We build special equipment to order for fire brigades and estate owners. They ask for an unmanned petrol hexacopter that blows dry powder forward through a lance onto fires that a crew can't reach.

1. Volume is 60 a year. Works cost is to stay under 35,000 euro each, and tooling under 20,000 euro in all.
2. It carries 28 kg of powder in the brigades' certified 14 bar vessels, 14 kg in each. A vessel is 256 mm across and 365 mm high. Its two ears have M6 threads 314 mm apart with 12.4 mm, 90 degree seats; their undersides are 270 mm above its foot. The outlet is M18 x 1.5. Charged vessels are exchanged in the field.
3. Full thrust is at least 1.5 times the take-off weight.
4. It flies 45 minutes on one tank with all its powder aboard.
5. Without fuel and powder, but with empty vessels, it weighs 75 kg at most, so that three people can lift it.
6. Ready to fly, it stays within a 2.7 m circle. For transport it goes onto a trailer floor 2.2 by 2.1 m with its propellers on.
7. It holds its heading in hover against gusts that twist it with 25 N m.
8. The crew starts and stops the engines from outside the rotors. Powder stops if power is lost. One flat battery must not end a flight.
9. It works in rain and from firm ground, and is refuelled with gloves on. Spilt petrol must not reach any electrical plug.
10. We have a machine shop with mills, lathes, saws, a tube bender, welding and printers. Suppliers nearby cut and fold sheet, cast, forge, extrude, mould and form plastics, cut rubber and foam, assemble circuit boards, and coat metal.

---

**What the powder asks of the rotors**

I budget 62 kg for the craft with empty vessels, 28 kg of powder and 11.5 kg of petrol. That is 101.5 kg, or 996 N. The worst cases are full thrust with everything aboard, and a landing at 3 g in the same state.

1. **Six engines, each driving its own propeller.** A generator with six electric motors would control more finely. Hover takes about 24 kW, and two conversions at an assumed 0.4 kg per kW each add some 19 kg. That makes 81 kg against the 75 kg limit. I choose a bought 122 cc boxer twin with a 29 x 10 inch fixed-pitch propeller, 730 mm across. It should give 310 N at 7,200 rpm.

2. **Each power unit leans 10 degrees about its arm, by turns.** With upright rotors, only propeller drag turns the craft: 11.4 N m per 310 N, or 0.037 m of lever. A 25 N m gust would need a change of 113 N on every rotor, out of about 170 N in hover. The lean adds 850 mm x sin 10 = 0.148 m in the same sense, so 23 N is enough. It costs 1.5% of the lift.

3. **Engines 850 mm from the centre.** The lean moves neighbouring hubs together in pairs, to about 780 mm, which leaves 60 mm between the tilted discs. At 800 mm radius the tips would almost touch. The discs span 2.43 m.

**Getting 2.43 m onto a trailer**

4. **The arms fold down, about a pin 40 mm under the arm and 620 mm out.** A hinge on top would let thrust pull the joint open. With the pin beneath, thrust presses the parting faces together, and the latch carries only the engine's weight on the ground: 12 N m over 78 mm is 154 N, or about 460 N in a 3 g landing, against a rating of 180 kg. At full thrust the 6 mm hardened pin takes at least 310 N x 230 mm / 69 mm, or 1 kN, and more if the faces press below their top edge. Sleeve and spigot are milled 7075.

5. **Arms 660 mm above the ground.** The folding pin is then at 620 mm, and a hanging blade reaches 595 mm below it. That leaves 25 mm wherever the rotor stops.

6. **Disc springs and a bronze washer brake the hinge.** Eight springs press with 8.3 kN and are set to slip at about 24 N m, twice an arm's 12 N m, so an unlatched arm shouldn't drop. Five would slip at 15 N m, only 1.25 times the arm's. A flanged nut spreads the force on the ear. The slip is an estimate, to be tested on each hinge, and with oil on it too: oil could halve the grip and leave no margin. Raising an arm takes up to 36 N m, against 27 N m with five springs.

**Arms and centre**

7. **6061 tube, 45 x 2 mm.** At the outer root clamp, 310 N x 573 mm over 2,780 mm³ gives 64 MPa. Two arms see about the same at their antenna hole, before the peak at its edge. That peak is about three times the plain tube's 49 MPa, so fatigue under engine vibration is still to be worked out. Carbon tube might halve the tubes' 3.2 kg, but the mass limit doesn't need it and the cost aim speaks against it. Struts of 18 mm tube join neighbouring hinge sleeves against side loads.

8. **Two 4 mm plates hold the arms in split clamps.** They are laser-cut, and one clamp shape serves root and tip. Folded tabs stiffen the upper plate and carry the shell.

9. **A vacuum-formed ASA shell and a rotationally moulded HDPE tank.** At 60 a year, a laminated shell costs too many hours and a blow-moulded tank too dear a tool.

**Carrying and changing the vessels**

10. **One vessel each side, 255 mm from the middle.** A tee should empty them evenly, which keeps the balance. One hose is 135 mm longer, so this needs a trial; one vessel left full would give 35 N m, or about 10 N per rotor. The powder valve lies between them, with lance and batteries ahead. Coned bushes centre the ears, and two M6 screws and one hose union free a vessel once both vessels' cocks are shut and the hoses are vented through the valve.

11. **Rigid welded gear of bent 6061 tube.** The legs are 25 x 4 mm and the skids stand 890 mm apart. I estimate 70 MPa at the welds at 3 g. Springs would soften landings, but I first kept the gear simple.

**Petrol, power and stopping**

12. **Fuel for an hour.** Hover at 5,600 rpm, which allows a tenth of the thrust for the engines standing in the downwash, takes 6.9 N m x 586 rad/s x 6 = 24 kW. At an assumed 0.45 kg/kWh, 11.5 kg lasts about an hour. The tank's floor falls to a sump. A well round the filler catches spills, and its hose ends below and beside the plugs.

13. **Two 7.4 V, 14 Ah flight packs on one bus.** At 13 A, one alone lasts 65 minutes. The flight controller warns when the first runs low and lands only when the second does too. A third pack feeds only the starters, and its plug is offset so that no pack fits a plug of the wrong voltage.

14. **Lines inside the arms.** Harness, starter cable and fuel hose pass the fold through a 32 mm bore. A wave in the tube stores 50 mm of length, and folding takes 45 mm.

**Rotor, throttle and valve drives**

- Rotor: needs 11.4 N m at 7,200 rpm. The engine gives 11 N m continuously and 13 N m at peak, so full thrust is for short bursts.
- Isolators: two per engine, 155 N each at full thrust, rated 300 N in tension. The engine's torque adds 11.4 N m / 96 mm = 119 N of shear on each, which is to be tested.
- Throttle: I allow 10 N at the 15 mm horn, 0.15 N m. The servo gives 1 N m continuously.
- Powder valve: the actuator gives 2 N m, and 4 N m at peak. Seat friction with powder in it is to be measured.

**Bought**

Engines, mufflers, ignitions, propellers, isolators, latches, hinge pins and springs, servos, pump, fuel cock, powder valve, vessels, hoses, batteries, radios and sensors.

**Making**

- Plates, brackets and battery box: laser-cut, folded where needed.
- Clamps, hangers and hinge halves: milled. Bearer bushes, strut eyes, hub washers and filler cap: turned.
- Arms, struts, rails and crossbars: sawn tube. Legs and skids: bent.
- Cases, arm collars, antenna masts and filler well: nylon powder printing, with no tools to pay for.
- Seals, pads and battery spacer: cut from sheet.

**Assembly and service**

1. Weld the gear, drill the vessel bearers to the ears' pitch, then paint it.
2. Fit valve, lance, sensors and batteries to the gear.
3. Build up the lower plate, lay in the finished arms, and close the upper plate.
4. Strap the tank beneath, then clamp the frame onto the legs.
5. Add struts, tip mounts, power units and controllers.
6. Fit the electronics, set the battery rule, then prove it and every cut-off.
7. Hang the vessels, then fit filler well, shell, cap and propellers.

A power unit comes off by its isolator screws and its lines. The battery lid has four screws.

**Check against the brief**

1. Cost and tooling: not costed; both need quotes before release. Aluminium arms, formed shell, moulded tank and printed cases serve them.
2. Powder and vessels: met as drawn, 2 x 14 kg on bolts 314 mm apart, bearers 270 mm above each foot and M18 x 1.5 unions. Exchange in the field is to be tried.
3. Thrust: 6 x 310 x cos 10 = 1,832 N, or 1.8 times the weight, and about 1.6 if the craft comes out at 65 kg and the engines in the downwash cost a tenth of the thrust. That is only 7% over the 1.5 asked, so it isn't shown until a stand test with the engine in the downwash.
4. Endurance: about 60 minutes by estimate; to be tested.
5. Mass: 62 kg budgeted. The pieces add up nearer 65 kg, still under 75 kg. The first craft is to be weighed.
6. Size: met, 2.43 m spread and about 1.9 m each way folded.
7. Heading: 23 N of change per rotor by calculation; to be flown in gusts.
8. Radio start and stop and a valve that springs shut are provided; to be tested. One flat battery: met for the 45 minutes asked, which take 9.8 of a pack's 14 Ah, but not shown for 60, where only 7% is left for age and cold. Landing when the first pack runs low would end a flight that the other can finish, so the flight controller only warns at the first, and lands when the second runs low too. One pack's 14 Ah last 65 minutes at 13 A, the tank about 60 with all its powder aboard. With the powder sprayed early the tank could last 100, so every flight must end after 60 minutes at the latest, and sooner if aged, cold packs hold too little; their capacity must be measured to set that time. Both packs must be charged before each take-off: after an hour's flight each holds 7.5 Ah, which alone lasts only 35 minutes at 13 A.
9. Rain, firm ground, gloves and spills: to be tested.

Weak spots, all still open:

- The gear has no spring. A touchdown at 0.3 to 0.4 m/s already reaches 3 g by estimate, so the craft must land gently by its altimeter. A harder one may break the gear under petrol and charged vessels, so the skids need sprung feet, with their travel to be worked out; their sag may cost ground clearance.
- Nothing but the crew's drill prevents an engine start with an arm folded. A latch also shuts while its arm hangs, so switches at each latch and each fold must block all starters until every arm is spread and locked.
- The lance passes between the two front discs but ends about 70 mm behind their front edges, so downwash may bend the powder stream. The lance must grow past those edges, for which both size limits leave room, and its stream be tried in hover.
- The 25 mm under a folded blade needs flat ground. The crew's drill must have blades turned across the arms before folding; the spark plugs then hang lowest, 240 mm up.

Next:

1. Work out where the switches at latches and folds sit and how their leads reach the starter relay, the travel and sag of the sprung feet, and the lance's new length. The model that follows still lacks all three, and isn't released without them.
2. Test the hinge brakes with oil on them, also before release.

design.py (build123d, millimetres) builds the pieces and their assembly, and ends with product, the parts list, where each made piece names the folder of its shop programs. Its other words: bodies: what moves as one, the first standing still; joins: how the copies of a body hold; joints: a tree, each at 0 in the pose drawn; stops: copies that meet at the end of a range; loops: pins that close a linkage; cables: drawn only; order: each copy with the way it comes from, and how far; show: about six seconds of the product at work; carries: the load of its use; yearly: how many are made in a year; spec: the ratings, loads, sizes and flows of such a product; drives: what moves each axis; tools: tool points with their payload; balances: it walks, flies, swims or balances. Part 1 of 4:

FILE: design.py
"""Six-engine petrol hexacopter with a dry-powder lance. The lance points to -x; arms 1 to 6 count anticlockwise from +x."""
import math
from functools import cache

from build123d import *


# ---- Layout
ARMS = range(6)
SIDES = (1, -1)
FIRST_ARM, ARM_STEP = 30, 60
ARM_Z = 660  # a folded arm's blade stays 25 off the ground; all heights over the floor
ENGINE_R, FOLD_R = 850, 620
LEAN = 10  # the power units lean about their arms by turns, for yaw
CLEAR = {3: 3.4, 4: 4.5, 5: 5.5, 6: 6.6}  # clearance holes, ISO 273 medium
PITCH = {3: 0.5, 4: 0.7, 5: 0.8, 6: 1}
HEADS = {"ISO4762": {3: (5.5, 3, 2.5), 4: (7, 4, 3), 5: (8.5, 5, 4), 6: (10, 6, 5)}, "TAPPING": {3: (5.7, 2.4, 2)},
         "ISO7380": {3: (5.7, 1.65, 2), 4: (7.6, 2.2, 2.5), 5: (9.5, 2.75, 3), 6: (10.5, 3.3, 4)}}  # diameter, height, key
LEAD_IN = 0.5
BOND = 0.1  # play of a bonded seat, on the diameter
TUBE_BOND = 0.5  # the same in or on drawn tube, whose sizes stray; glass beads in the epoxy keep the gap even
PRESS = 0.02  # a dowel's hole is reamed so much under; it is set with retaining compound
LEAD_GRIP = 0.3  # a case's seat is so much under its lead
PILOT_D = 2.4  # for 3 mm screws in plastic

# ---- Arms and their clamps
TUBE_D, TUBE_WALL = 45, 2
TUBE_ROOT, TUBE_TIP = 116, 886
CLAMP_W, CLAMP_H, CLAMP_T, CLAMP_GAP, CLAMP_BOLT = 72, 28, 14, 0.5, 29
ROOT_CLAMPS = (130, 270)  # from the centre
TIP_CLAMPS = (-70, 26)  # from the crankshaft
DOWEL_D = 4  # clocks each tube in its clamp
HARNESS_R, HARNESS_HOLE = 200, 16  # where the harness enters the arm; its 10 x 11 plug passes
HARNESS_D, POWER_D, FUEL_D, FEED_D = 7, 7, 6, 8  # 6 x 0.75 and 2 x 2.5 mm2 cable, 3 and 5 mm hose
ARM_PLUG_Y = 7  # fuel hose and starter cable leave the tip side by side
MAST_R, MAST_H, MAST_D, MAST_HOLE, COAX_HOLE = 412, 70, 20, 12, 8

# ---- Folding joint, from its parting face
SLEEVE_D, SLEEVE_L, SOCKET_L, FOLD_BORE, FLANGE_L = 52, 80, 70, 32, 25
TOP_PAD, BOTTOM_PAD = (13, 29), (22, -27)  # half width, height
PIN_D, PIN_L, PIN_Z, PIN_PLAY = 6, 45, -40, 0.03
PIN_HEAD, PIN_THREAD = (10, 4.5), (5, 9.5)  # ISO 7379
FRICTION_D, FRICTION_T, THRUST_D, THRUST_L, STACK_BORE = 24, 2, 12, 13, 6.2
DISC_D, DISC_T, DISC_CONE, DISCS = 18, 0.8, 0.2, 8  # nested disc springs, with 0.7 of cone when free
FORK_GAP, TONGUE_T, EAR_BACK, EAR_DEPTH, FOLD_RANGE = 24, 14.6, 12, 13, 90
LATCH_SCREWS, LATCH_PIVOT, LATCH_RANGE = (-56, -44), (-72, 0, 38), 60
KEEPER_X, KEEPER_SCREW, KEEPER_THREAD = 12, (20.5, 7), 10
SPIGOT_SCREWS = (42, 78)

# ---- Strut ring
STRUT_D, STRUT_WALL, RING_R = 18, 1.5, 604
EYE_Y, EYE_T, EYE_NOSE, EYE_NECK, EYE_FLAT, EYE_PLUG = 15, 13, 7, 15, 15.5, 20
EYE_R = RING_R - EYE_Y * math.tan(math.radians(30))
EYE_SPAN = RING_R - 2 * EYE_Y / math.cos(math.radians(30))
STRUT_L = EYE_SPAN - 2 * EYE_NECK

# ---- Centre frame
PLATE_T, PLATE_FLAT, PLATE_CORNER = 4, 290, 328
DECK = CLAMP_H + PLATE_T
WINDOW_IN, WINDOW_OUT, SPOKE_W = 130, 260, 90
TAB_W, TAB_L, TAB_BEND = 150, 36, 5
SHELL_SCREW_Y, SHELL_SCREW_Z, SHELL_HOLE = 60, 4, 6  # wide holes take up shrinkage and warmth
COAX_R, COAX_Y = 106, 14
DROP_X = 252  # leads and drain hose go down through the windows this far out, at these angles:
DROPS = {"altimeter": 50, "beacon": 70, "valve": 130, "battery A": 165, "drain": 180, "starter feed": 190, "battery B": 195, "camera": 230, "video": 235, "switch": 310}
HANGER_Y, HANGER_W, HANGER_T, HANGER_SCREW, HANGER_THREAD = 150, 50, 16, 16, 16
HANGER_CAP_H, HANGER_CAP_SCREW = 18, 18.5

# ---- Shell, heights from the arms' plane
SHELL_FLAT, SHELL_CORNER, SHELL_WALL, SHELL_DRAFT, SHELL_EDGE, SHELL_ROUND = 306, 340, 2.1, 3, 10, 12
CROWN_R = 1000  # the crown's arc across the craft
CROWN = [(-330, 54), (-220, 88), (-110, 104), (0, 107), (110, 105), (220, 98), (330, 84)]  # x, height
SPINE = [(-180, -3), (-100, 2.5), (-20, 4.5), (60, 4.5), (150, 4.5), (250, 4.5)]  # x, rise over the crown
SPINE_EDGE, SPINE_Z, SPINE_FLANK = [(-175, 68), (-20, 89), (245, 32)], 104, 34  # its edge at that height, and the flanks' angle
RECESS_X, RECESS_Y, RECESS_Z, RECESS_FLARE, RECESS_FALL = 7, 36, 110, 7, 3  # round the receiver
SCOOP = [(-300, 63, 48), (-230, 75, 122), (-160, 87, 147), (-90, 94, 165), (-20, 98, 173), (50, 102, 171), (120, 109, 159), (190, 119, 145), (275, 133, 127)]  # x, inner and outer edge
GROOVE = [(-190, 150, 144), (-130, 161, 175), (-65, 172, 198), (0, 177, 208), (65, 172, 200), (125, 162, 178), (185, 149, 142)]
SCOOP_SLOPES, GROOVE_SLOPES = (0.3, 0.5), (0.38, 0.42)  # of the inner and the outer flank
CAP_HOLE_X, CAP_HOLE_D = -230, 102
WELL_D, WELL_WALL, WELL_RIM, WELL_SLOPE, WELL_BORE, WELL_SCREW = 116, 2, 78, 13, 76, (-274, 58)  # the spill well under that hole
WELL_SEAL, SPOUT_X, SPOUT_D, SPOUT_L, SPOUT_HOLE = (69, 88), -59, 5.6, 30, 10
GNSS_X, GNSS_SIZE = 137, (60, 90, 24)
BUTTON_X, BUTTON_D, BUTTON_THREAD, BUTTON_HOLE = 80, 22, 16, 16.4
SHELL_GAP = 1.5  # round what stands through the shell
RAIN_SEAL_W, RAIN_SEAL_T, RAIN_SEAL_GRIP, RAIN_SEAL_Z = 5, 6, 1.7, 95.5  # a foam collar closes that gap from below
GNSS_WINDOW, NOTCH_TOP = (GNSS_SIZE[0] + 2 * SHELL_GAP, GNSS_SIZE[1] + 2 * SHELL_GAP, 8), TUBE_D / 2 + SHELL_GAP
NOTCH_R, NOTCH_D = SHELL_CORNER + 11, 63  # behind the collars
COLLAR_W, COLLAR_T = 64, 9

# ---- Power unit, heights from the arm's axis; +y is the low side, and the other hand is the same unit turned half round
MOUNT_X, MOUNT_W, MOUNT_CORNER, MOUNT_EYE = (-82, 58), 130, 9, 14
LID_T = 3
ISOLATOR_X, ISOLATOR_H, ISOLATOR_SCREW = 48, 26, 30
ENGINE_Z = DECK + ISOLATOR_H + PLATE_T
ENGINE_BOLT = 30  # four M6 on a 60 mm square
CRANK_Z, STAGGER, THROW, ROD_L, BORE = 128, 9, 18, 64, 46.5
HUB_SEAT, HUB_TAPER, HUB_DRAW = (201, 210), 1 / 10, 0.5  # the drive hub's cone; the shaft's ends so far short of the nut
HUB_KEY = ((0, 9), (-2, 2), (202, 209))
HUB_NUT, HUB_NUT_PITCH, HUB_RECESS = (12, 17, 4.5), 1, 24  # M12 x 1, sunk under the propeller
CASE_X, CASE_Y, CASE_H, CASE_ROOM = 38, 36, 40, 25
BEARING, BEARING_Z = (15, 32, 9), (93, 154, 184)  # 6002
SHAFT_SHOULDER, CASE_SHOULDER, END_PLAY = 19, 28, 0.1  # for the bearings' rings; the play is at each end
NOSE_Z, PROP_Z = 200, 215
FINS = (68, 76, 82, 84, 84, 84, 84, 80)
FIN_X, FIN_PITCH, HEAD_X, HEAD_FIN_X, PLUG_TIP = 62, 6.5, 110, 121, 150
MUFFLER_X, MUFFLER_Y, MUFFLER_D, MUFFLER_Z, MUFFLER_FLAT = 67, 71, 50, (-37, 53), 20
EXHAUST_Y, MUFFLER_SCREW, MUFFLER_SEAT = 36, 17, 97
PIPE_D, PIPE_Z, PIPE_END = 25, 36, 135
CARB_Z, CARB_Y, CARB_BORE = 112, (62, 110), 20  # on the centre line, 27 from the nearer muffler
THROTTLE_Y, CHOKE_Y, THROTTLE_RANGE = 74, 99, 75
FILTER_D, FILTER_L, FILTER_X, FILTER_NECK = 52, 110, -24, 16
STARTER_D, STARTER_Y, STARTER_GEARS, STARTER_H = 36, -60, 16, 76  # heights
SERVO_X, HORN_R, LINK_Z, LINK_T, STUD_D, STUD_H = -30, 15, 79, 5, 4.8, 5.4
SERVO_HOLES = [(x, y) for x in (-5, 5) for y in (-14, 34)]  # standard servo, 48 x 10
IGNITION_X, IGNITION_Y, IGNITION_SIZE = 50, -63, (56, 32, 26)  # in the corner that has no muffler
IGNITION_SCREW, IGNITION_HOLE = 20, 22
SLOT_Y = 50  # the leads rise through the mount plate here
CONTROLLER_X = sum(TIP_CLAMPS) / 2
CONTROLLER_SIZE, CONTROLLER_SCREW, CONTROLLER_WALL, CONTROLLER_EAR = (92, 52, 42), 59, 2, (12, 4.5)
CONTROLLER_BOARD, CONTROLLER_BOARD_Z, CONTROLLER_LEAD_Z = (84, 40), -36, -3
CONTROLLER_DRAIN_D, CONTROLLER_DRAIN_Y = 3, 22  # at the floor's low edge
CONTROLLER_HOLES = [(38, 15), (-38, -15), (38, -15), (-38, 15)]
CONTROLLER_PORTS = {"servo": (0, 11, 4, 1, 2.5), "ignition": (0, -11, 4, -1, 4), "thermistor": (14, -11, 2, -1, 2),
                    "choke": (26, -11, 4, 1, 2.5)}  # the socket's x, y and ways; the side at which its lead leaves, and that lead's diameter
PLUG_PITCH, PLUG_ENDS, PLUG_W, PLUG_H = 3, 3.65, 7.4, 17.6  # Micro-Fit 3.0, latched, as mated
BOARD_T, BOARD_HOLE = 1.6, 3.2
FUEL_INLET = (0, 104, -27)  # on the carburettor

# ---- Propeller, 29 x 10 inch: radius, leading edge, trailing edge, thickness, blade angle, fullness of the section
BLADE = [(0, 28, 28, 29, 0, 3.5), (30, 28, 31, 25, 5, 3), (70, 29, 38, 14, 16, 2), (105, 29, 34, 10.5, 18, 2), (150, 28, 29, 8.5, 15, 2),
         (200, 26, 24, 7, 11.5, 2), (250, 24, 19, 6, 9, 2), (295, 22, 15, 5, 8, 2), (335, 20, 12, 4, 7, 2), (350, 14, 11, 3, 6.5, 2), (365, 6, 10, 2, 6.5, 2)]
HUB_T, PROP_PILOT, PROP_CIRCLE, PROP_BOLTS = 24, 10, 32, 6
WASHER_D, WASHER_T = 52, 4
PROP_POSE = (0, -4, 0, 0, 0, 1)
CRANK_POSE = [angle + 360 / PROP_BOLTS * k for k, angle in enumerate(PROP_POSE)]

# ---- Fuel system
TANK_X, TANK_W, TANK_H, TANK_WALL, TANK_PAD = (-238, 222), 370, 86, 3, 8
KEEL_X, KEEL_FALL, SUMP_D, SUMP_H = (50, 168), 15, 80, 50  # between the straps the floor falls to a sump
TANK_TOP = -DECK - TANK_PAD
TANK_FOAM = 12  # the straps squeeze the pads by a third
NECK_AT, NECK_LEAN, NECK_D, NECK_PITCH, NECK_THREAD = (-236, 0, 100), 20, 64, 3, 32
NECK_COLLAR, NECK_BORE = 6, 45
CAP_D, CAP_H, CAP_TOP, CAP_RIBS, GASKET_T, GASKET_SQUEEZE = 96, 36, 10, 24, 2, 0.3
STRAP_X, STRAP_W, STRAP_T, STRAP_BOLT, STRAP_END = 185, 25, 3, 203, 213
STRAP_GROOVE, STRAP_FLANK, STRAP_PLAY = 5, 40, 1  # grooves in the tank's sides hold it lengthwise in the straps
CLINCH_HOLE = 6.4  # for a self-clinching M5 nut
CAP_EDGE, CAP_RELIEF, CAP_FLUTE_R, CAP_FLUTE_D = 2, 6, 50.5, 8
TANK_EDGE, TANK_BEADS, PAD_R = 10, (-100, 0, 100), 200
PICKUP_X, PICKUP_D, PICKUP_HOLE, PUMP_X, PUMP_SCREW, FUEL_Z, FEED_Z = 185, 18, 24, 88, 20, -12, 7
STRAINER_X, STRAINER_D = 22, 16  # the sump stays full down to 1.3 litres with the fuel 20 degrees off level
COCK_X, COCK_PORTS, COCK_SCREW, COCK_STEM, COCK_SQUARE, COCK_LEVER = 275, 26, 15, 8, (-16, -10), 28
MANIFOLD_AF, MANIFOLD_H, MANIFOLD_SCREW, MANIFOLD_THREAD, MANIFOLD_WELL, MANIFOLD_FOOT, FUEL_BARB_L = 36, 28, 13, 7, 17, 9, 14

# ---- Electronics
HUB_D, HUB_WALL, HUB_SPLIT, HUB_H, HUB_SCREW_R = 200, 2.5, 13, 26, 92
HUB_SKIRT, HUB_DRAIN_R = 6, 65
HUB_BOARD_D, HUB_BOARD_Z, HUB_BOARD_SCREW_R = 160, 8, 58
HUB_SOCKET_R, PEG_AHEAD, PEG_D, PEG_PAIR = 69.6, 5.8, 3, 4.7  # Micro-Fit 3.0 sockets stand on one peg, or with eight ways on two
HUB_PORTS = {"pump": (15, 3), "altimeter": (45, 4), "beacon": (60, 4), "engine bus": (75, 4), "equipment bus": (105, 4), "valve": (135, 4),
             "battery A": (165, POWER_D), "stop receiver": (180, 3), "battery B": (195, POWER_D), "camera": (225, 4), "radio": (255, 4), "receiver": (285, 4),
             "starter relay": (300, 4), "switch": (315, 4), "level": (345, 3),
             **{f"arm {k + 1}": (FIRST_ARM + ARM_STEP * k, HARNESS_D) for k in ARMS}}  # angle, lead diameter
RELAY_SIZE, RELAY_SCREW = (80, 80, 16), 30
PAD_T, PAD_SIZE, RADIO_Y, STOP_X = 4, (20, 36), -58, -62
BRIDGE_H, BRIDGE_W, BRIDGE_FOOT, BRIDGE_SCREW, TONGUE_W, SHEET_T = 56, 100, 18, (8, 61), 44, 2

# ---- Landing gear; its walls keep the welds at 70 MPa under three times the take-off weight
LEG_D, LEG_WALL, LEG_BEND = 25, 4, 65
BAR_X, BAR_Z, LEG_RAKE, LEG_SPREAD = 265, 490, 11, 7
SKID_D, SKID_WALL, SKID_Y, SKID_Z = 22, 5, 445, 15
SKID_STRAIGHT, SKID_BEND, SKID_TURN, SKID_TIP = 466, 80, 25, 45
FOOT_X, FOOT_L, FOOT_WALL = 442, 34, SKID_Z - (SKID_D + BOND) / 2
LEG_DEPTH = (BAR_Z - SKID_Z) / math.cos(math.radians(LEG_RAKE))
KNEE_Y = SKID_Y - LEG_DEPTH * math.tan(math.radians(LEG_SPREAD))
KNEE_CUT = LEG_BEND * math.tan(math.radians(90 - LEG_SPREAD) / 2)
LEG_L = LEG_DEPTH / math.cos(math.radians(LEG_SPREAD)) - KNEE_CUT - 6
RAIL_D, RAIL_Y, THIN_WALL = 20, 307, 1.5
CROSS_W, CROSS_WALL, CROSS_Z = 20, 3, 285
VENT_D = 3  # under each tube that the welds close
BRACE_D, BRACE_FOOT_Z, BRACE_TOP_Y = 18, 50, 55
TRAY_W, TRAY_X, TRAY_Y = 15, 447.5, 62.5
TRAY_Z = BAR_Z - (LEG_D + TRAY_W) / 2
TRAY_TOP, TRAY_UNDER = TRAY_Z + TRAY_W / 2, TRAY_Z - TRAY_W / 2
BEACON_X, BEACON_Y, BEACON_W, BEACON_T, BEACON_BEND, BEACON_DROP, BEACON_SCREW = 333, 297, 64, 5, 7, 33, 16
BEACON_WINDOW = (-42, 30, 32, 3)  # middle, length, width, corner
AERIAL_X, AERIAL_Y, AERIAL_T, SMA_D, SMA_PITCH = 326, 372, 3, 6.35, 25.4 / 36
LEAD_CLIP_Y, LEAD_CLIP_SIZE = 215, (16, 28, 8)
SWITCH_SCREW, ALTIMETER_X, ALTIMETER_SCREW = 15, 190, 25

# ---- Battery box
BOX_X, BOX_L, BOX_H, BOX_Z, BOX_FLANGE = -351, 112, 94, 378, 16
BOX_W = 2 * TRAY_Y - TRAY_W
BOX_RELIEF, BOX_SEAM = 7, 0.5  # its corners are welded, but for a drain at the foot of each
DOCK_X, STARTER_DOCK_X = 34, -4  # the starter pack fits no 7.4 V plug, either way round
PACKS = {"battery A": (35, 30, DOCK_X), "battery B": (-35, 30, DOCK_X), "starter feed": (0, 26, STARTER_DOCK_X)}  # y, width and the plug's x
PACK_L, PACK_H, SPACER_T = 100, 87, 10
BOX_SCREW, BOX_NUT_HOLE = (BOX_L / 2 + 10, 17.5), 4.2  # for self-clinching M3 nuts
BATTERY_FOAM = 7  # the lid squeezes it by 2 onto the packs; it shuts the lid's slot
DOCK_FLANGE, DOCK_NOSE, DOCK_DROP = (20, 2), (12, 12), 20  # each pack drops onto a plug in the floor
CAMERA_X, CAMERA_SCREW = -385, 16.5

# ---- Payload
VESSEL_D, VESSEL_Y, VESSEL_Z, VESSEL_DOME, VESSEL_BOLT, OUTLET_Z = 256, 255, (45, 410), (50, 90), 157, 436  # 16 litres for 14 kg
BUSH_D, BUSH_WALL, BUSH_HOLE = {4: 8, 6: 15.8}, 1.5, {4: 8.2, 6: 16}  # each screw through a square tube clamps one wall on a bonded bush
CONE_D, CONE_H, CONE_SEAT = 12, 2.2, 12.4  # the bearers' bushes end in cones, which centre the ears over their bolts
BEARER_X, VESSEL_EAR = (135, 322), 12
GUIDE_T, GUIDE_PLAY, GUIDE_LIP, GUIDE_STOP, GUIDE_FLARE, GUIDE_RAMP = 5, 0.5, 9, 24, 4, 36
BEARER_TOP = CROSS_Z + 1.5 * CROSS_W
LANCE_D, LANCE_WALL, LANCE_TIP, LANCE_Y, LANCE_Z, LANCE_THREAD, LANCE_PITCH = 16, 3, -1008, 67, 385, 18, 1.5
LANCE_CLAMPS, PINCH_Z, SPINDLE_END = (-334, -200), -14, -116
LANCE_CLAMP_Y, LANCE_CLAMP_Z, LANCE_CLAMP_T, LANCE_CLAMP_THREAD, SLIT = (-11, 12), (-21, TRAY_UNDER - LANCE_Z), 30, 13, 6
LANCE_SCREWS = (-9, 9)
SPINDLE_L, SPINDLE_THREAD = LANCE_Y + LANCE_CLAMP_Y[0] - SPINDLE_END, 22
SPINDLE_KNOB = (18, 10, 5)  # its diameter, the shank's, and its thickness
TOMMY_D, TOMMY_Z = 4, SPINDLE_L - 12
HEAD_HALF, HEAD_TOP, HEAD_LEVER, TEE_HALF = 18, 14, 45, 12
PORT_DROP, GAUGE_DROP, GAUGE_D, GAUGE_STEM = 15, 8, 23, (10, 6)  # under the outlet; the stem is M10 x 1
VALVE_X, VALVE_L, VALVE_SCREW, HOSE_D, HOSE_BORE, HOSE_BEND = -60, 70, 18, 19, 13, 60
TAIL_L, TAIL_BARBS, BARB_H, FERRULE_D, SWAGE = 16, 4, 0.4, 21, 0.4
NIPPLE_D, NIPPLE_PITCH, NIPPLE_L, UNION_L = 18, 1.5, 10, 12  # DIN 3865 swivel unions
VALVE_FLANGE, VALVE_EAR = (18, 22), 22
LANCE_L = VALVE_X - VALVE_L / 2 + LANCE_THREAD - 2 - LANCE_TIP


# ================================================================ Helpers
def sin(degrees):
    return math.sin(math.radians(degrees))


def cos(degrees):
    return math.cos(math.radians(degrees))


def tan(degrees):
    return math.tan(math.radians(degrees))


def spot(frame, *point):
    """Where a point of a frame lies."""
    return (frame * Pos(*point)).position


def way(frame, *direction):
    return spot(frame, *direction) - frame.position


def rod(d, start, end):
    run = Vector(end) - Vector(start)
    return Solid.make_cylinder(d / 2, run.length, Plane(start, z_dir=run))


def post(d, z0, z1, x=0, y=0):
    return rod(d, (x, y, z0), (x, y, z1))


def block(xs, ys, zs, corner=0):
    """A block between limits, with round upright edges."""
    solid = Solid.make_box(xs[1] - xs[0], ys[1] - ys[0], zs[1] - zs[0], Plane((xs[0], ys[0], zs[0])))
    return solid.fillet(corner, solid.edges().filter_by(Axis.Z)) if corner else solid


def span(size, middle=0):
    return middle - size / 2, middle + size / 2


def cut(*solids):
    for solid in solids:
        add(solid, mode=Mode.SUBTRACT)


def square(x, y):
    return [(a * x, b * y) for a in SIDES for b in SIDES]


def hexagon(flat, corner, radius):
    """The body's plan: a hexagon with a short face toward each arm."""
    with BuildSketch() as plan:
        RegularPolygon(flat, 6, major_radius=False, rotation=FIRST_ARM)
        RegularPolygon(corner, 6, major_radius=False, mode=Mode.INTERSECT)
        fillet(plan.vertices(), radius)
    return plan.sketch


def folded(corners, radii, t):
    """The edge of a bent sheet, from the corners of its middle line and their inside radii."""
    with BuildSketch() as edge:
        with BuildLine():
            FilletPolyline(*corners, radius=[r + t / 2 for r in radii])
        trace(line_width=t)
    return edge.sketch


def tube(d, wall, x0, x1):
    with BuildPart() as length:
        with BuildSketch(Plane.YZ.offset(x0)):
            Circle(d / 2)
            Circle(d / 2 - wall, mode=Mode.SUBTRACT)
        extrude(amount=x1 - x0)
    return length.part


def box_tube(w, x0, x1, wall=THIN_WALL):
    with BuildPart() as length:
        with BuildSketch(Plane.YZ.offset(x0)):
            Rectangle(w, w)
            Rectangle(w - 2 * wall, w - 2 * wall, mode=Mode.SUBTRACT)
        extrude(amount=x1 - x0)
    return length.part


def ring(bore, d, height):
    with BuildPart() as part:
        with BuildSketch():
            Circle(d / 2)
            Circle(bore / 2, mode=Mode.SUBTRACT)
        extrude(amount=height)
    return part.part


# ================================================================ Frames
CENTRE = Pos(0, 0, ARM_Z)
FLIP, HALF_TURN = Rot(180, 0, 0), Rot(0, 0, 180)
BOTH = (Location(), HALF_TURN)
LOW = [-(-1) ** k for k in ARMS]  # the side to which each unit leans; +1 goes with a clockwise rotor
ARM = [CENTRE * Rot(0, 0, FIRST_ARM + ARM_STEP * k) for k in ARMS]
SECTOR = [CENTRE * Rot(0, 0, ARM_STEP * k) for k in ARMS]
SIDE_ARMS = (1, 4)
FOLD = [a * Pos(FOLD_R, 0, 0) for a in ARM]
UNIT = [a * Pos(ENGINE_R, 0, 0) * Rot(-LEAN * s, 0, 0) for a, s in zip(ARM, LOW)]
FACING = [BOTH[s < 0] for s in LOW]
ENGINE = [u * f for u, f in zip(UNIT, FACING)]
CYLINDERS = [Pos(0, 0, CRANK_Z + STAGGER), HALF_TURN * Pos(0, 0, CRANK_Z - STAGGER)]
CONTROLLER = [u * Pos(CONTROLLER_X, 0, -CLAMP_H - LID_T) * f for u, f in zip(UNIT, FACING)]
STRUT = [s * Pos(RING_R * cos(30), 0, BOTTOM_PAD[1] - EYE_T / 2) * Rot(0, 0, 90) for s in SECTOR]
NECK = Pos(NECK_AT) * Rot(0, -NECK_LEAN, 0)
SKIRT = Pos(SHELL_FLAT - (SHELL_SCREW_Z + DECK) * tan(SHELL_DRAFT), 0, SHELL_SCREW_Z) * Rot(0, 90 - SHELL_DRAFT, 0)
SHELL_SCREWS = [Rot(0, 0, ARM_STEP * k) * SKIRT * Pos(0, s * SHELL_SCREW_Y, 0) for k in ARMS for s in SIDES]
LEG = Location(Plane((BAR_X, 0, BAR_Z), x_dir=(0, 1, 0), z_dir=(cos(LEG_RAKE), 0, sin(LEG_RAKE))))
HUB = CENTRE * Pos(0, 0, DECK)
BOX = Pos(BOX_X, 0, BOX_Z)
BEACON = Pos(BEACON_X, BEACON_Y, BAR_Z + LEG_D / 2 + BEACON_T)
VALVE = Pos(VALVE_X, LANCE_Y, LANCE_Z)
FUEL_COCK = CENTRE * Pos(COCK_X, COCK_PORTS / 2, -CLAMP_H)
WELL_FLOOR = NECK * Pos(0, 0, -NECK_THREAD - NECK_COLLAR)


def lever(x):
    """The servo horn or the throttle lever on a power unit, with the throttle shut."""
    return Pos(x, THROTTLE_Y, LINK_Z) * Rot(0, 0, -THROTTLE_RANGE / 2)


def on_leg(z, side):
    """The axis of a rear leg at a height."""
    depth = (BAR_Z - z) / cos(LEG_RAKE)
    return spot(LEG, side * (KNEE_Y + depth * tan(LEG_SPREAD)), -depth, 0)


CROSS_X, CROSS_Y, _ = on_leg(CROSS_Z, 1)
CROSSBAR = Pos(CROSS_X, 0, CROSS_Z) * Rot(0, 0, 90)
BRACE_RUN = {s: Vector(CROSS_X, s * BRACE_TOP_Y, CROSS_Z - CROSS_W / 2) - on_leg(BRACE_FOOT_Z, s) for s in SIDES}
BRACE = {s: Location(Plane(on_leg(BRACE_FOOT_Z, s), x_dir=run, z_dir=run.cross(Vector(0, 0, 1)).cross(run))) for s, run in BRACE_RUN.items()}
BRACE_L, BRACE_MITRE = BRACE_RUN[1].length, BRACE_RUN[1].get_angle(Vector(0, 0, 1))
COPE_STOCK = 7  # a tube that is coped is sawn so far short of its mate's axis


def leg_axis(frame, side, height):
    """The leg that a tube is coped to at a height, in that tube's frame."""
    joint, knee = (spot(frame.inverse(), on_leg(z, side)) for z in (height, BAR_Z))
    return Axis(joint, knee - joint)


def skid_axis(side):
    return Axis((side * SKID_Y, -LEG_DEPTH, 0), way(LEG.inverse(), 1, 0, 0))


def mate(d, axis):
    return rod(d, axis.position - axis.direction * 2 * d, axis.position + axis.direction * 2 * d)


# ================================================================ Lines and patterns, worked out from the sizes
def mirrored(half):
    """A symmetric line from its right half."""
    return [(-x, *rest) for x, *rest in half[::-1]] + half


def circle(radius, count, first=0):
    return [(radius * cos(first + 360 * k / count), radius * sin(first + 360 * k / count)) for k in range(count)]


def tapped(d, ends, pitch=None, male=False):
    return [{"male": male, "d": d, "pitch": pitch or PITCH[d], "from": tuple(a), "to": tuple(b)} for a, b in ends]


def upright(places, z0, z1):
    return [((x, y, z0), (x, y, z1)) for x, y in places]


INNER_TUBE, OUTER_TUBE = (TUBE_ROOT, FOLD_R - SLEEVE_L + SOCKET_L), (FOLD_R + FLANGE_L, TUBE_TIP)
INNER_HOLES = [(ROOT_CLAMPS[0], DOWEL_D + 0.1, 180), (HARNESS_R, HARNESS_HOLE, 0), *((FOLD_R + x, 4.2, 0) for x in LATCH_SCREWS)]
SIDE_HOLES = [*INNER_HOLES, (MAST_R, MAST_HOLE, 0)]
OUTER_HOLES = [*((FOLD_R + x, CLEAR[4], 180) for x in SPIGOT_SCREWS), (ENGINE_R + CONTROLLER_X, HARNESS_HOLE + 2, 180), *((ENGINE_R + TIP_CLAMPS[1], DOWEL_D + 0.1, 180 + s * LEAN) for s in SIDES)]
SOCKET_D, SPIGOT_D, EYE_PLUG_D = TUBE_D + TUBE_BOND, TUBE_D - 2 * TUBE_WALL - TUBE_BOND, STRUT_D - 2 * STRUT_WALL - TUBE_BOND
EAR_TOE = BOTTOM_PAD[1] - PIN_Z
EAR = [(-EAR_BACK, EAR_TOE), (0, EAR_TOE), (0, 12), (4.5, 12), (12, 4.5), (EAR_TOE, -5), (EAR_TOE, -EAR_DEPTH), (-EAR_BACK, -EAR_DEPTH)]  # about the pin
EAR_NOSE = EAR[3:7]
TONGUE_Y = (FRICTION_T - FORK_GAP / 2, FRICTION_T - FORK_GAP / 2 + TONGUE_T)
THRUST_Y = TONGUE_Y[1] + DISCS * DISC_T + DISC_CONE
PROP_HOLES = circle(PROP_CIRCLE / 2, PROP_BOLTS, 30)
TIP_BOLTS = [(x, s * CLAMP_BOLT) for x in TIP_CLAMPS for s in SIDES]
IGNITION_SCREWS = [(IGNITION_X + s * IGNITION_SCREW, IGNITION_Y) for s in SIDES]
SERVO_SCREWS = [(SERVO_X + x, THROTTLE_Y + y) for x, y in SERVO_HOLES]
EXHAUST_THREADS = [((MUFFLER_X, EXHAUST_Y, z), (MUFFLER_X, EXHAUST_Y - 12, z)) for z in span(2 * MUFFLER_SCREW)]
HUB_THREADS = upright(PROP_HOLES, PROP_Z, HUB_SEAT[0])

HANGER_H = ARM_Z - DECK - BAR_Z
HANGERS = square(BAR_X, HANGER_Y)
HANGER_SCREWS = [(x + s * HANGER_SCREW, y) for x, y in HANGERS for s in SIDES]
FUEL_SCREWS = [(x, 0) for x in (*span(2 * MANIFOLD_SCREW), *span(2 * PUMP_SCREW, PUMP_X))]
COCK_SCREWS = [(COCK_X, y) for y in span(2 * COCK_SCREW, COCK_PORTS / 2)]
WELL_SCREWS = [(WELL_SCREW[0], s * WELL_SCREW[1]) for s in SIDES]
KEEL_Z = TANK_TOP - TANK_H - (KEEL_X[1] - KEEL_X[0]) * tan(KEEL_FALL)
SUMP_Z = KEEL_Z - SUMP_H
RELAY_SCREWS = [(0, s * RELAY_SCREW) for s in SIDES]
DOCKS = [(x, y) for y, _, x in PACKS.values()]
OUTLETS = [Rot(0, 0, FIRST_ARM + ARM_STEP * k) * Pos(MANIFOLD_AF / 2, 0, FUEL_Z + CLAMP_H) * Rot(0, 90, 0) for k in ARMS]
HUB_SCREWS, HUB_BOARD_SCREWS = circle(HUB_SCREW_R, 3), circle(HUB_BOARD_SCREW_R, 6)
HUB_PEGS = [Rot(0, 0, angle) * Pos(HUB_SOCKET_R + PEG_AHEAD, y, 0) for name, (angle, _) in HUB_PORTS.items() if "battery" not in name
            for y in (span(PEG_PAIR) if name == "equipment bus" else [0])]
BRIDGE_SCREWS = [(GNSS_X + x, y) for x, y in square(*BRIDGE_SCREW)]
GNSS_SCREWS = [(0, -30), (0, 30)]
RAIL_SCREWS = [*(at + x for at in LANCE_CLAMPS for x in LANCE_SCREWS), *span(2 * VALVE_SCREW, VALVE_X), *span(2 * ALTIMETER_SCREW, ALTIMETER_X)]
VENTS = {"leg": Pos(0, -LEG_D / 2, 0) * Rot(90, 0, 0), "rail": Pos(0, -RAIL_D / 2, 0) * Rot(90, 0, 0),
         "crossbar": Pos(0, 0, -CROSS_W / 2) * FLIP, "brace": Pos(3 * BRACE_D, 0, -BRACE_D / 2) * FLIP}
BEACON_HOLES = [(-BEACON_SCREW, CLEAR[4]), (0, COAX_HOLE), (BEACON_SCREW, CLEAR[4])]

# Middle lines of the bent tubes and sheets
LEG_LINE = mirrored([(KNEE_Y, 0, 0), (KNEE_Y + (LEG_L + KNEE_CUT) * sin(LEG_SPREAD), -(LEG_L + KNEE_CUT) * cos(LEG_SPREAD), 0)])
SKID_CUT = SKID_BEND * tan(SKID_TURN / 2)
SKID_LINE = mirrored([(SKID_STRAIGHT + SKID_CUT, 0, 0), (SKID_STRAIGHT + SKID_CUT + (SKID_CUT + SKID_TIP) * cos(SKID_TURN), (SKID_CUT + SKID_TIP) * sin(SKID_TURN), 0)])
TAB_X = SHELL_FLAT - SHELL_WALL - (DECK + CLAMP_H + PLATE_T / 2) * tan(SHELL_DRAFT) - PLATE_T / 2 / cos(SHELL_DRAFT)
TAB_LINE = [(PLATE_FLAT - 1, DECK - PLATE_T / 2), (TAB_X, DECK - PLATE_T / 2), (TAB_X + TAB_L * sin(SHELL_DRAFT), DECK - PLATE_T / 2 - TAB_L * cos(SHELL_DRAFT))]
STRAP_Y = (TANK_W + STRAP_T) / 2 - STRAP_GROOVE + STRAP_PLAY
STRAP_LINE = mirrored([(STRAP_Y, -TANK_PAD - TANK_H - STRAP_T / 2), (STRAP_Y, -STRAP_T / 2), (STRAP_END, -STRAP_T / 2)])
STRAP_RADII = [4] * 4
BRIDGE_LINE = mirrored([((BRIDGE_W - SHEET_T) / 2, BRIDGE_H - SHEET_T / 2), ((BRIDGE_W - SHEET_T) / 2, SHEET_T / 2), (BRIDGE_W / 2 + BRIDGE_FOOT, SHEET_T / 2)])
BOX_ENDS = mirrored([((BOX_L - SHEET_T) / 2, SHEET_T / 2), ((BOX_L - SHEET_T) / 2, BOX_H - SHEET_T / 2), (BOX_L / 2 + BOX_FLANGE, BOX_H - SHEET_T / 2)])
BOX_SIDES = mirrored([((BOX_W - SHEET_T) / 2, SHEET_T / 2), ((BOX_W - SHEET_T) / 2, BOX_H - 2)])
BOX_END_W, BOX_SIDE_L = BOX_W - 5 * SHEET_T, BOX_L - 5 * SHEET_T
BOX_WING_W = BOX_W - 2 * (SHEET_T + BOX_SEAM)
BEACON_LINE = [(BAR_X - BEACON_X - 6, -BEACON_T / 2), (-BEACON_T / 2, -BEACON_T / 2), (-BEACON_T / 2, -BEACON_DROP - 12)]

THREADS = {
    "Hinge pin": tapped(PIN_THREAD[0], upright([(0, 0)], -PIN_L, -PIN_L - PIN_THREAD[1]), male=True),
    "Hinge nut": tapped(PIN_THREAD[0], upright([(0, 0)], 0, 7)),
    "Lower crankcase": tapped(6, upright(square(ENGINE_BOLT, ENGINE_BOLT), ENGINE_Z, ENGINE_Z + 12)),
    "Cylinder": tapped(5, EXHAUST_THREADS),
    "Crankshaft": tapped(HUB_NUT[0], upright([(0, 0)], HUB_SEAT[1] - HUB_DRAW, HUB_SEAT[1] + HUB_NUT[2]), HUB_NUT_PITCH, male=True),
    "Drive hub": tapped(5, HUB_THREADS),
    "Hub nut": tapped(HUB_NUT[0], upright([(0, 0)], 0, HUB_NUT[2]), HUB_NUT_PITCH),
    "Throttle": tapped(3, upright([(0, HORN_R)], 0, STUD_H + 3)),
    "Servo horn": tapped(3, upright([(0, HORN_R)], STUD_H, -3)),
    "Ignition box": tapped(4, upright([(s * IGNITION_SCREW, 0) for s in SIDES], 0, 9)),
    "Isolator": [t for zs in ((0, 8), (ISOLATOR_H, ISOLATOR_H - 8)) for t in tapped(5, upright([(0, s * ISOLATOR_SCREW) for s in SIDES], *zs))],
    "Fuel pump": tapped(4, upright([(s * PUMP_SCREW, 0) for s in SIDES], 0, 9)),
    "Fuel cock": tapped(4, upright([(0, s * COCK_SCREW) for s in SIDES], 0, 9)),
    "Fuel spindle": tapped(3, upright([(0, 0)], COCK_SQUARE[0], COCK_SQUARE[0] + 8)),
    "Starter relay": tapped(3, upright(RELAY_SCREWS, 0, -8)),
    "Pack plug": tapped(BUTTON_THREAD, upright([(0, 0)], 0, -10), 1, male=True),
    "Fuel barb": tapped(5, upright([(0, 0)], 0, -5), male=True),
    "Fuel elbow": tapped(10, upright([(0, 0)], 0, -5), 1, male=True),
    "Filler neck": tapped(NECK_D, upright([(0, 0)], 0, 4 - NECK_THREAD), NECK_PITCH, male=True),
    "Filler cap": tapped(NECK_D, upright([(0, 0)], -CAP_H, -CAP_TOP - CAP_RELIEF), NECK_PITCH),
    "Link screw": tapped(3, upright([(0, 0)], 0, -6), male=True),
    "Lever screw": tapped(3, upright([(0, 0)], 0, -6), male=True),
    "Shell screw": tapped(4, upright([(0, 0)], 0, -8), male=True),
    "Strap nut": tapped(5, upright([(0, 0)], -2.2, 2)),
    "Vessel": tapped(6, upright([(s * VESSEL_BOLT, 0) for s in SIDES], (CONE_SEAT - 6) / 2, VESSEL_EAR)),
    "Cap vent": tapped(5, upright([(0, 0)], 0, -CAP_TOP), male=True),
    "Satellite receiver": tapped(4, upright(GNSS_SCREWS, 0, 10)),
    "Arming button": tapped(BUTTON_THREAD, upright([(0, 0)], 0, -20), 1, male=True),
    "Button nut": tapped(BUTTON_THREAD, upright([(0, 0)], 0, 4), 1),
    "Plug nut": tapped(BUTTON_THREAD, upright([(0, 0)], 0, 4), 1),
    "Radio aerial": tapped(SMA_D, upright([(0, 0)], 0, -10), SMA_PITCH, male=True),
    "Aerial nut": tapped(SMA_D, upright([(0, 0)], 0, 2), SMA_PITCH),
    "Beacon": tapped(4, [((0, y, 0), (10, y, 0)) for y in span(2 * BEACON_SCREW)]),
    "Master switch": tapped(4, upright([(0, s * SWITCH_SCREW) for s in SIDES], 0, -12)),
    "Altimeter": tapped(4, upright([(s * ALTIMETER_SCREW, 0) for s in SIDES], 0, -12)),
    "Camera": tapped(3, upright([(0, s * CAMERA_SCREW) for s in SIDES], 0, -8)),
    "Valve actuator": tapped(4, upright([(s * VALVE_SCREW, TRAY_Y - LANCE_Y) for s in SIDES], TRAY_UNDER - LANCE_Z, TRAY_UNDER - LANCE_Z - 12))
    + tapped(4, upright([(0, s * VALVE_EAR) for s in SIDES], VALVE_FLANGE[1], VALVE_FLANGE[1] + 10)),
    "Valve body": tapped(LANCE_D, [((-VALVE_L / 2, 0, 0), (LANCE_THREAD - 2 - VALVE_L / 2, 0, 0))], LANCE_PITCH)
    + tapped(NIPPLE_D, [[(-VALVE_X, s * (TEE_HALF + y), 0) for y in (0, NIPPLE_L)] for s in SIDES], NIPPLE_PITCH, male=True),
    "Vessel head": tapped(NIPPLE_D, [[(0, -HEAD_HALF - y, OUTLET_Z - BEARER_TOP) for y in (0, NIPPLE_L)]], NIPPLE_PITCH, male=True)
    + tapped(GAUGE_STEM[0], [[(0, HEAD_HALF - y, OUTLET_Z - BEARER_TOP - GAUGE_DROP) for y in (0, GAUGE_STEM[1])]], 1),
    "Vessel gauge": tapped(GAUGE_STEM[0], [[(0, HEAD_HALF - y, -GAUGE_DROP) for y in (0, GAUGE_STEM[1])]], 1, male=True),
    "Hose union": tapped(NIPPLE_D, upright([(0, 0)], 0, NIPPLE_L), NIPPLE_PITCH),
    "Lance": tapped(LANCE_D, [((LANCE_L - LANCE_THREAD, 0, 0), (LANCE_L, 0, 0))], LANCE_PITCH, male=True),
    "Lance clamp": tapped(5, [((0, SLIT / 2, PINCH_Z), (0, LANCE_CLAMP_Y[1], PINCH_Z))]),
    "Clamp spindle": tapped(5, upright([(0, 0)], -4, -SPINDLE_THREAD), male=True),
}


# ================================================================ Shell
def crown_height(x, y=0):
    line = Edge.make_spline([Vector(a, 0, z) for a, z in CROWN])
    middle = line.intersect(Plane.YZ.offset(x))[0].Z
    return middle - CROWN_R + math.sqrt(CROWN_R**2 - y**2)


def under_crown(rows, wall):
    """All that lies under the crown's arcs through rows of x and height."""
    half = SHELL_CORNER + 20
    drop = CROWN_R - math.sqrt(CROWN_R**2 - half**2)
    with BuildPart() as body:
        for x, z in rows:
            with BuildSketch(Plane.YZ.offset(x)):
                with BuildLine():
                    arc = ThreePointArc((-half, z - wall - drop), (0, z - wall), (half, z - wall - drop))
                    Polyline(arc @ 1, (half, -2 * DECK), (-half, -2 * DECK), arc @ 0)
                make_face()
        loft()
    return body.part


def crescent(rows, slopes, wall):
    """The round-bottomed hollow between two edges on the crown; it runs out where they cross."""
    inner, outer = slopes
    with BuildPart() as hollow:
        for x, y0, y1 in rows:
            y = (inner * y0 + outer * y1) / (inner + outer)
            z = crown_height(x, y) - inner * (y - y0)
            fall, rise = inner + y / CROWN_R, outer - y / CROWN_R
            shift = wall * (math.hypot(1, rise) - math.hypot(1, fall)) / (rise + fall)
            y, z = y + shift, z - wall * math.hypot(1, fall) - fall * shift
            with BuildSketch(Plane.YZ.offset(x)) as vee:
                Polygon((y, z), (y + 50, z + 50 * rise), (y - 80, z + 80 * fall), align=None)
                fillet(vee.vertices().sort_by(Axis.Y)[0], 2 + abs(y1 - y0) / 3 + wall)
        loft()
    return hollow.part


def spine(wall):
    """The raised spine, which ends in two horns round the receiver."""
    with BuildPart() as recess:
        for z in (-9, 9):
            out = z / tan(SPINE_FLANK) + wall / sin(SPINE_FLANK)
            half = [(x, RECESS_Y + out + x * tan(RECESS_FLARE)) for x in (-out, 250)]
            with BuildSketch(Plane(Pos(RECESS_X, 0, RECESS_Z + z) * Rot(0, RECESS_FALL, 0))) as plan:
                Polygon(*[(x, -y) for x, y in half], *half[::-1], align=None)
                fillet(plan.vertices().group_by(Axis.X)[0], 15 + out)
        loft(ruled=True)
    with BuildPart() as ridge:
        for z in (-16, 10):
            inset = z / tan(SPINE_FLANK) + wall / sin(SPINE_FLANK)
            with BuildSketch(Plane.XY.offset(SPINE_Z + z)):
                with BuildLine():
                    left = ThreePointArc([(x, y - inset) for x, y in SPINE_EDGE])
                    right = ThreePointArc([(x, inset - y) for x, y in SPINE_EDGE])
                    for end in (0, 1):
                        Line(left @ end, right @ end)
                make_face()
        loft(ruled=True)
        add(under_crown([(x, crown_height(x) + rise) for x, rise in SPINE], wall), mode=Mode.INTERSECT)
        cut(recess.part)
    return ridge.part


@cache
def shell_body(wall):
    """The shell as a solid; with a wall, the room inside it."""
    with BuildPart() as body:
        extrude(Pos(0, 0, -DECK) * hexagon(SHELL_FLAT - wall, SHELL_CORNER - wall, SHELL_ROUND + SHELL_EDGE - wall), amount=150, taper=SHELL_DRAFT)
        add(under_crown(CROWN, wall), mode=Mode.INTERSECT)
        fillet(body.faces().sort_by(Axis.Z)[-1].edges(), SHELL_EDGE - wall)
        add(spine(wall))
        for rows, slopes in ((SCOOP, SCOOP_SLOPES), (GROOVE, GROOVE_SLOPES)):
            hollow = crescent(rows, slopes, wall)
            cut(hollow, hollow.mirror(Plane.XZ))
    return body.part


@cache
def make_shell():
    with BuildPart() as shell:
        add(shell_body(0))
        cut(shell_body(SHELL_WALL))
        with BuildSketch(Plane.XY.offset(DECK)):
            with Locations((CAP_HOLE_X, 0)):
                Circle(CAP_HOLE_D / 2)
            with Locations((BUTTON_X, 0)):
                Circle(BUTTON_D / 2 + SHELL_GAP)
            with Locations((GNSS_X, 0)):
                RectangleRounded(*GNSS_WINDOW)
        extrude(amount=100, mode=Mode.SUBTRACT)
        with BuildSketch(Plane.XY.offset(NOTCH_TOP)):  # a notch for each arm
            with PolarLocations(NOTCH_R, 6, FIRST_ARM):
                Circle(NOTCH_D / 2)
        extrude(amount=-2 * DECK, mode=Mode.SUBTRACT)
        with Locations(SHELL_SCREWS):
            Hole(SHELL_HOLE / 2, 2 * SHELL_WALL)
    return shell.part


@cache
def make_arm_collar():
    """Covers the shell's notch round an arm."""
    with BuildPart() as collar:
        with BuildSketch(Plane.YZ):
            RectangleRounded(COLLAR_W, COLLAR_W, 14)
            Circle(TUBE_D / 2 + 0.15, mode=Mode.SUBTRACT)
        extrude(amount=COLLAR_T)
        fillet(collar.faces().sort_by(Axis.X)[-1].outer_wire().edges(), 3)
    return collar.part


@cache
def make_rain_seal():
    """Stuck under the shell, it grips the button and the receiver"""
    button = BUTTON_X - GNSS_X
    with BuildPart() as seal:
        with BuildSketch():
            with Locations((button / 2, 0)):
                SlotCenterToCenter(-button, BUTTON_D + 2 * RAIN_SEAL_W)
            for grow, mode in ((RAIN_SEAL_W, Mode.ADD), (-RAIN_SEAL_GRIP, Mode.SUBTRACT)):
                RectangleRounded(GNSS_SIZE[0] + 2 * grow, GNSS_SIZE[1] + 2 * grow, 7 + grow, mode=mode)
            with Locations((button, 0)):
                Circle(BUTTON_D / 2 - RAIN_SEAL_GRIP, mode=Mode.SUBTRACT)
        extrude(amount=RAIN_SEAL_T)
    return seal.part


@cache
def make_filler_well():
    """Catches spilt petrol and rain round the neck; its floor falls to a spout for the drain hose."""
    with BuildPart() as well:
        add(post(WELL_D, DECK, 2 * WELL_RIM, CAP_HOLE_X))
        split(bisect_by=Plane(WELL_FLOOR))
        split(bisect_by=Plane(Pos(CAP_HOLE_X, 0, WELL_RIM) * Rot(0, -WELL_SLOPE, 0)), keep=Keep.BOTTOM)
        for s, (x, y) in zip(SIDES, WELL_SCREWS):  # feet
            add(block(span(14, x), span(32, y - s * 9), (DECK, DECK + PLATE_T), 3))
            add(block(span(14, x), span(10, y - s * 20), (DECK, DECK + 24), 3))
        cut(post(WELL_D - 2 * WELL_WALL, DECK, 2 * WELL_RIM, CAP_HOLE_X).split(Plane(WELL_FLOOR).offset(WELL_WALL)))
        with Locations(WELL_FLOOR):
            add(post(SPOUT_D, -SPOUT_L, 1, SPOUT_X))
            cut(post(WELL_BORE, -1, WELL_WALL), post(SPOUT_D - 2, -SPOUT_L, WELL_WALL, SPOUT_X))
        with Locations(WELL_SCREWS):
            Hole(CLEAR[4] / 2)
    return well.part


@cache
def make_well_seal():
    """Stretched over the neck's collar"""
    return ring(*WELL_SEAL, GASKET_T)


# ================================================================ Centre frame
def centre_plan():
    """What both centre plates share: outline, windows and the clamps' holes."""
    half = [r * tan(30) - SPOKE_W / 2 / cos(30) for r in (WINDOW_IN, WINDOW_OUT)]
    with BuildSketch() as window:
        Polygon((WINDOW_IN, -half[0]), (WINDOW_OUT, -half[1]), (WINDOW_OUT, half[1]), (WINDOW_IN, half[0]), align=None)
        fillet(window.vertices(), 10)
    with BuildSketch() as plan:
        add(hexagon(PLATE_FLAT, PLATE_CORNER, 10))
        with PolarLocations(0, 6):
            add(window.sketch, mode=Mode.SUBTRACT)
        with PolarLocations(0, 6, FIRST_ARM), Locations([(r, s * CLAMP_BOLT) for r in ROOT_CLAMPS for s in SIDES]):
            Circle(CLEAR[5] / 2, mode=Mode.SUBTRACT)
    return plan.sketch


@cache
def make_lower_plate():
    with BuildPart() as plate:
        extrude(centre_plan(), amount=PLATE_T)
        for d, places in ((CLEAR[6], HANGER_SCREWS), (CLINCH_HOLE, square(STRAP_X, STRAP_BOLT)), (CLEAR[4], FUEL_SCREWS + COCK_SCREWS),
                          (COCK_STEM + 2, [(COCK_X, COCK_PORTS / 2)])):
            with Locations(places):
                Hole(d / 2)
    return plate.part


@cache
def upper_plan():
    with BuildSketch() as plan:
        add(centre_plan())
        Circle(HUB_D / 2 - 30, mode=Mode.SUBTRACT)
        with PolarLocations(HARNESS_R - 12, 6, FIRST_ARM):
            SlotOverall(40, HARNESS_HOLE, mode=Mode.SUBTRACT)
        with PolarLocations(COAX_R, 2, 90), Locations((0, COAX_Y)):
            Circle(COAX_HOLE / 2, mode=Mode.SUBTRACT)
        with Locations((WELL_SCREW[0], 0)):
            Circle(SPOUT_HOLE / 2, mode=Mode.SUBTRACT)
    return plan.sketch


@cache
def make_upper_plate():
    """Six tabs, folded down, stiffen its edges and carry the shell."""
    with BuildPart() as plate:
        extrude(Pos(0, 0, CLAMP_H) * upper_plan(), amount=PLATE_T)
        tab = extrude(Plane.XZ * folded(TAB_LINE, [TAB_BEND], PLATE_T), amount=TAB_W / 2, both=True, mode=Mode.PRIVATE)
        with PolarLocations(0, 6):
            add(tab)
        with Locations(SHELL_SCREWS):
            Hole(4 / 2, 10)
        with Locations(HUB_SCREWS + BRIDGE_SCREWS + WELL_SCREWS):
            Hole(4 / 2)
    return plate.part

def clamp_half(hole):
    with BuildPart() as clamp:
        with BuildSketch(Plane.YZ) as profile:
            with Locations((0, CLAMP_GAP)):
                Rectangle(CLAMP_W, CLAMP_H - CLAMP_GAP, align=(Align.CENTER, Align.MIN))
            Circle(TUBE_D / 2, mode=Mode.SUBTRACT)
            chamfer(profile.vertices(), LEAD_IN)
        extrude(amount=CLAMP_T / 2, both=True)
        with Locations([(0, s * CLAMP_BOLT) for s in SIDES]):
            Hole(hole / 2)
    return clamp.part


@cache
def make_clamp_cap():
    return clamp_half(CLEAR[5])


@cache
def make_clamp_base():
    """Tapped M5 through, for the cap's bolts from above and the plate's screws from below."""
    with BuildPart() as base:
        add(clamp_half(5))
        Hole((DOWEL_D - PRESS) / 2)
    return base.part


def saddle(height):
    """Half a clamp on the legs' top bar."""
    with BuildSketch() as profile:
        with Locations((0, CLAMP_GAP)):
            Rectangle(HANGER_W, height - CLAMP_GAP, align=(Align.CENTER, Align.MIN))
        Circle(LEG_D / 2, mode=Mode.SUBTRACT)
        chamfer(profile.vertices(), LEAD_IN)
    return profile.sketch


@cache
def make_leg_hanger():
    with BuildPart() as hanger:
        with BuildSketch(Plane.XZ):
            add(saddle(HANGER_H))
            with Locations((0, HANGER_H / 2)):
                SlotOverall(HANGER_H - 42, HANGER_W - 18, rotation=90, mode=Mode.SUBTRACT)
        extrude(amount=HANGER_T / 2, both=True)
        with Locations([(s * HANGER_SCREW, 0, HANGER_H) for s in SIDES]):
            Hole(6 / 2, HANGER_THREAD)
        with Locations([(s * HANGER_CAP_SCREW, 0, CLAMP_GAP) for s in SIDES]):
            Hole(5 / 2, HANGER_THREAD)
    return hanger.part


@cache
def make_hanger_cap():
    with BuildPart() as cap:
        extrude(Plane.XZ * saddle(HANGER_CAP_H), amount=HANGER_T / 2, both=True)
        with Locations([(s * HANGER_CAP_SCREW, 0) for s in SIDES]):
            Hole(CLEAR[5] / 2)
    return cap.part


# ================================================================ Arms
def holed_tube(x0, x1, holes):
    """An arm tube with holes in one wall: place, diameter, angle from the top."""
    with BuildPart() as arm:
        add(tube(TUBE_D, TUBE_WALL, 0, x1 - x0))
        for x, d, angle in holes:
            with Locations(Rot(angle, 0, 0) * Pos(x - x0, 0, TUBE_D / 2)):
                Hole(d / 2, TUBE_D / 4)
    return arm.part


@cache
def make_inner_tube():
    return holed_tube(*INNER_TUBE, INNER_HOLES)


@cache
def make_side_tube():
    return holed_tube(*INNER_TUBE, SIDE_HOLES)


@cache
def make_outer_tube():
    return holed_tube(*OUTER_TUBE, OUTER_HOLES)


def sleeve_profile():
    """Round at the sides, with a flat for the latch above and one for the struts below."""
    touch = []
    for (y, z), turn in ((TOP_PAD, -1), (BOTTOM_PAD, 1)):
        angle = math.atan2(z, y) + turn * math.acos(SLEEVE_D / 2 / math.hypot(y, z))
        touch.append((SLEEVE_D / 2 * math.cos(angle), SLEEVE_D / 2 * math.sin(angle)))
    with BuildSketch() as profile:
        with BuildLine():
            Polyline((0, TOP_PAD[1]), TOP_PAD, touch[0])
            RadiusArc(touch[0], touch[1], SLEEVE_D / 2)
            Polyline(touch[1], BOTTOM_PAD, (0, BOTTOM_PAD[1]))
            mirror(about=Plane.YZ)
        make_face()
    return profile.sketch


def ear_profile(toward):
    """A hinge ear; its flat toe meets the other half when the arm hangs straight down."""
    with BuildSketch() as ear:
        Polygon(*[(toward * x, PIN_Z + z) for x, z in EAR][::-toward], align=None)
    return ear.sketch


@cache
def make_hinge_sleeve():
    with BuildPart() as sleeve:
        extrude(Plane.YZ * sleeve_profile(), amount=SLEEVE_L, dir=(-1, 0, 0))
        with Locations(Plane.YZ.offset(-SLEEVE_L)):
            Hole(SOCKET_D / 2, SOCKET_L)
            Hole(FOLD_BORE / 2)
        chamfer([e for f in sleeve.faces().filter_by(Axis.X).sort_by(Axis.X)[::2] for e in f.inner_wires()[0].edges()], LEAD_IN)
        for s in SIDES:
            extrude(Pos(0, s * FORK_GAP / 2, 0) * (Plane.XZ * ear_profile(1)), amount=BOTTOM_PAD[0] - FORK_GAP / 2, dir=(0, s, 0))
        with Locations(Pos(0, 0, PIN_Z) * Rot(90, 0, 0)):
            Hole((PIN_D + PIN_PLAY) / 2)
        cut(rod(THRUST_D, (0, 0, PIN_Z), (0, BOTTOM_PAD[0], PIN_Z)))  # the thrust bush slides in this ear
        with Locations([(x, 0, TOP_PAD[1]) for x in LATCH_SCREWS]):
            Hole(4 / 2, 12)
        with Locations([(EYE_R - FOLD_R, s * EYE_Y, BOTTOM_PAD[1]) for s in SIDES]):
            Hole(5 / 2, 16)
    return sleeve.part


@cache
def make_hinge_spigot():
    with BuildPart() as spigot:
        extrude(Plane.YZ * sleeve_profile(), amount=FLANGE_L, dir=(1, 0, 0))
        with BuildSketch(Plane.YZ):
            Circle(SPIGOT_D / 2)
        extrude(amount=FLANGE_L + SOCKET_L)
        with Locations(Plane.YZ):
            Hole(FOLD_BORE / 2)
        ends = spigot.faces().filter_by(Axis.X).sort_by(Axis.X)
        chamfer(ends[-1].edges() + ends[0].inner_wires()[0].edges(), LEAD_IN)
        extrude(Pos(0, TONGUE_Y[0], 0) * (Plane.XZ * ear_profile(-1)), amount=TONGUE_T, dir=(0, 1, 0))
        with Locations(Pos(0, 0, PIN_Z) * Rot(90, 0, 0)):
            Hole((PIN_D + PIN_PLAY) / 2)
        with Locations([(KEEPER_SCREW[0], s * KEEPER_SCREW[1], TOP_PAD[1]) for s in SIDES]):
            Hole(4 / 2, KEEPER_THREAD)
        with Locations([(x, 0, -SPIGOT_D / 2) for x in SPIGOT_SCREWS]):
            Hole(4 / 2, 6)
    return spigot.part


@cache
def make_strut():
    return tube(STRUT_D, STRUT_WALL, *span(STRUT_L))


@cache
def make_strut_eye():
    with BuildPart() as eye:
        with BuildSketch(Plane.YZ.offset(-EYE_NOSE)):
            Circle(STRUT_D / 2)
        extrude(amount=EYE_NOSE + EYE_NECK)
        with BuildSketch(Plane.YZ.offset(EYE_NECK)):
            Circle(EYE_PLUG_D / 2)
        extrude(amount=EYE_PLUG)
        chamfer(eye.faces().sort_by(Axis.X)[-1].edges(), LEAD_IN)
        cut(*(block((-EYE_NOSE, EYE_FLAT), span(STRUT_D), span(EYE_T, s * EYE_T)) for s in SIDES))
        Hole(CLEAR[5] / 2)
    return eye.part


@cache
def make_antenna_mast():
    """Bonded on a side arm; the coaxial lead runs down inside it."""
    with BuildPart() as mast:
        with BuildSketch(Plane.XZ):
            Polygon((COAX_HOLE / 2, 10), (18, 10), (18, 26), (MAST_D / 2, 32), (MAST_D / 2, MAST_H - 8), (17, MAST_H - 3), (17, MAST_H), (COAX_HOLE / 2, MAST_H), align=None)
        revolve()
        cut(rod(TUBE_D + BOND, (-MAST_H, 0, 0), (MAST_H, 0, 0)))
        with Locations((0, 0, TUBE_D / 2 - 2 * TUBE_WALL)):  # a pilot, which also lines the tube's hole
            add(ring(COAX_HOLE, MAST_HOLE - 0.5, 3 * TUBE_WALL))
    return mast.part
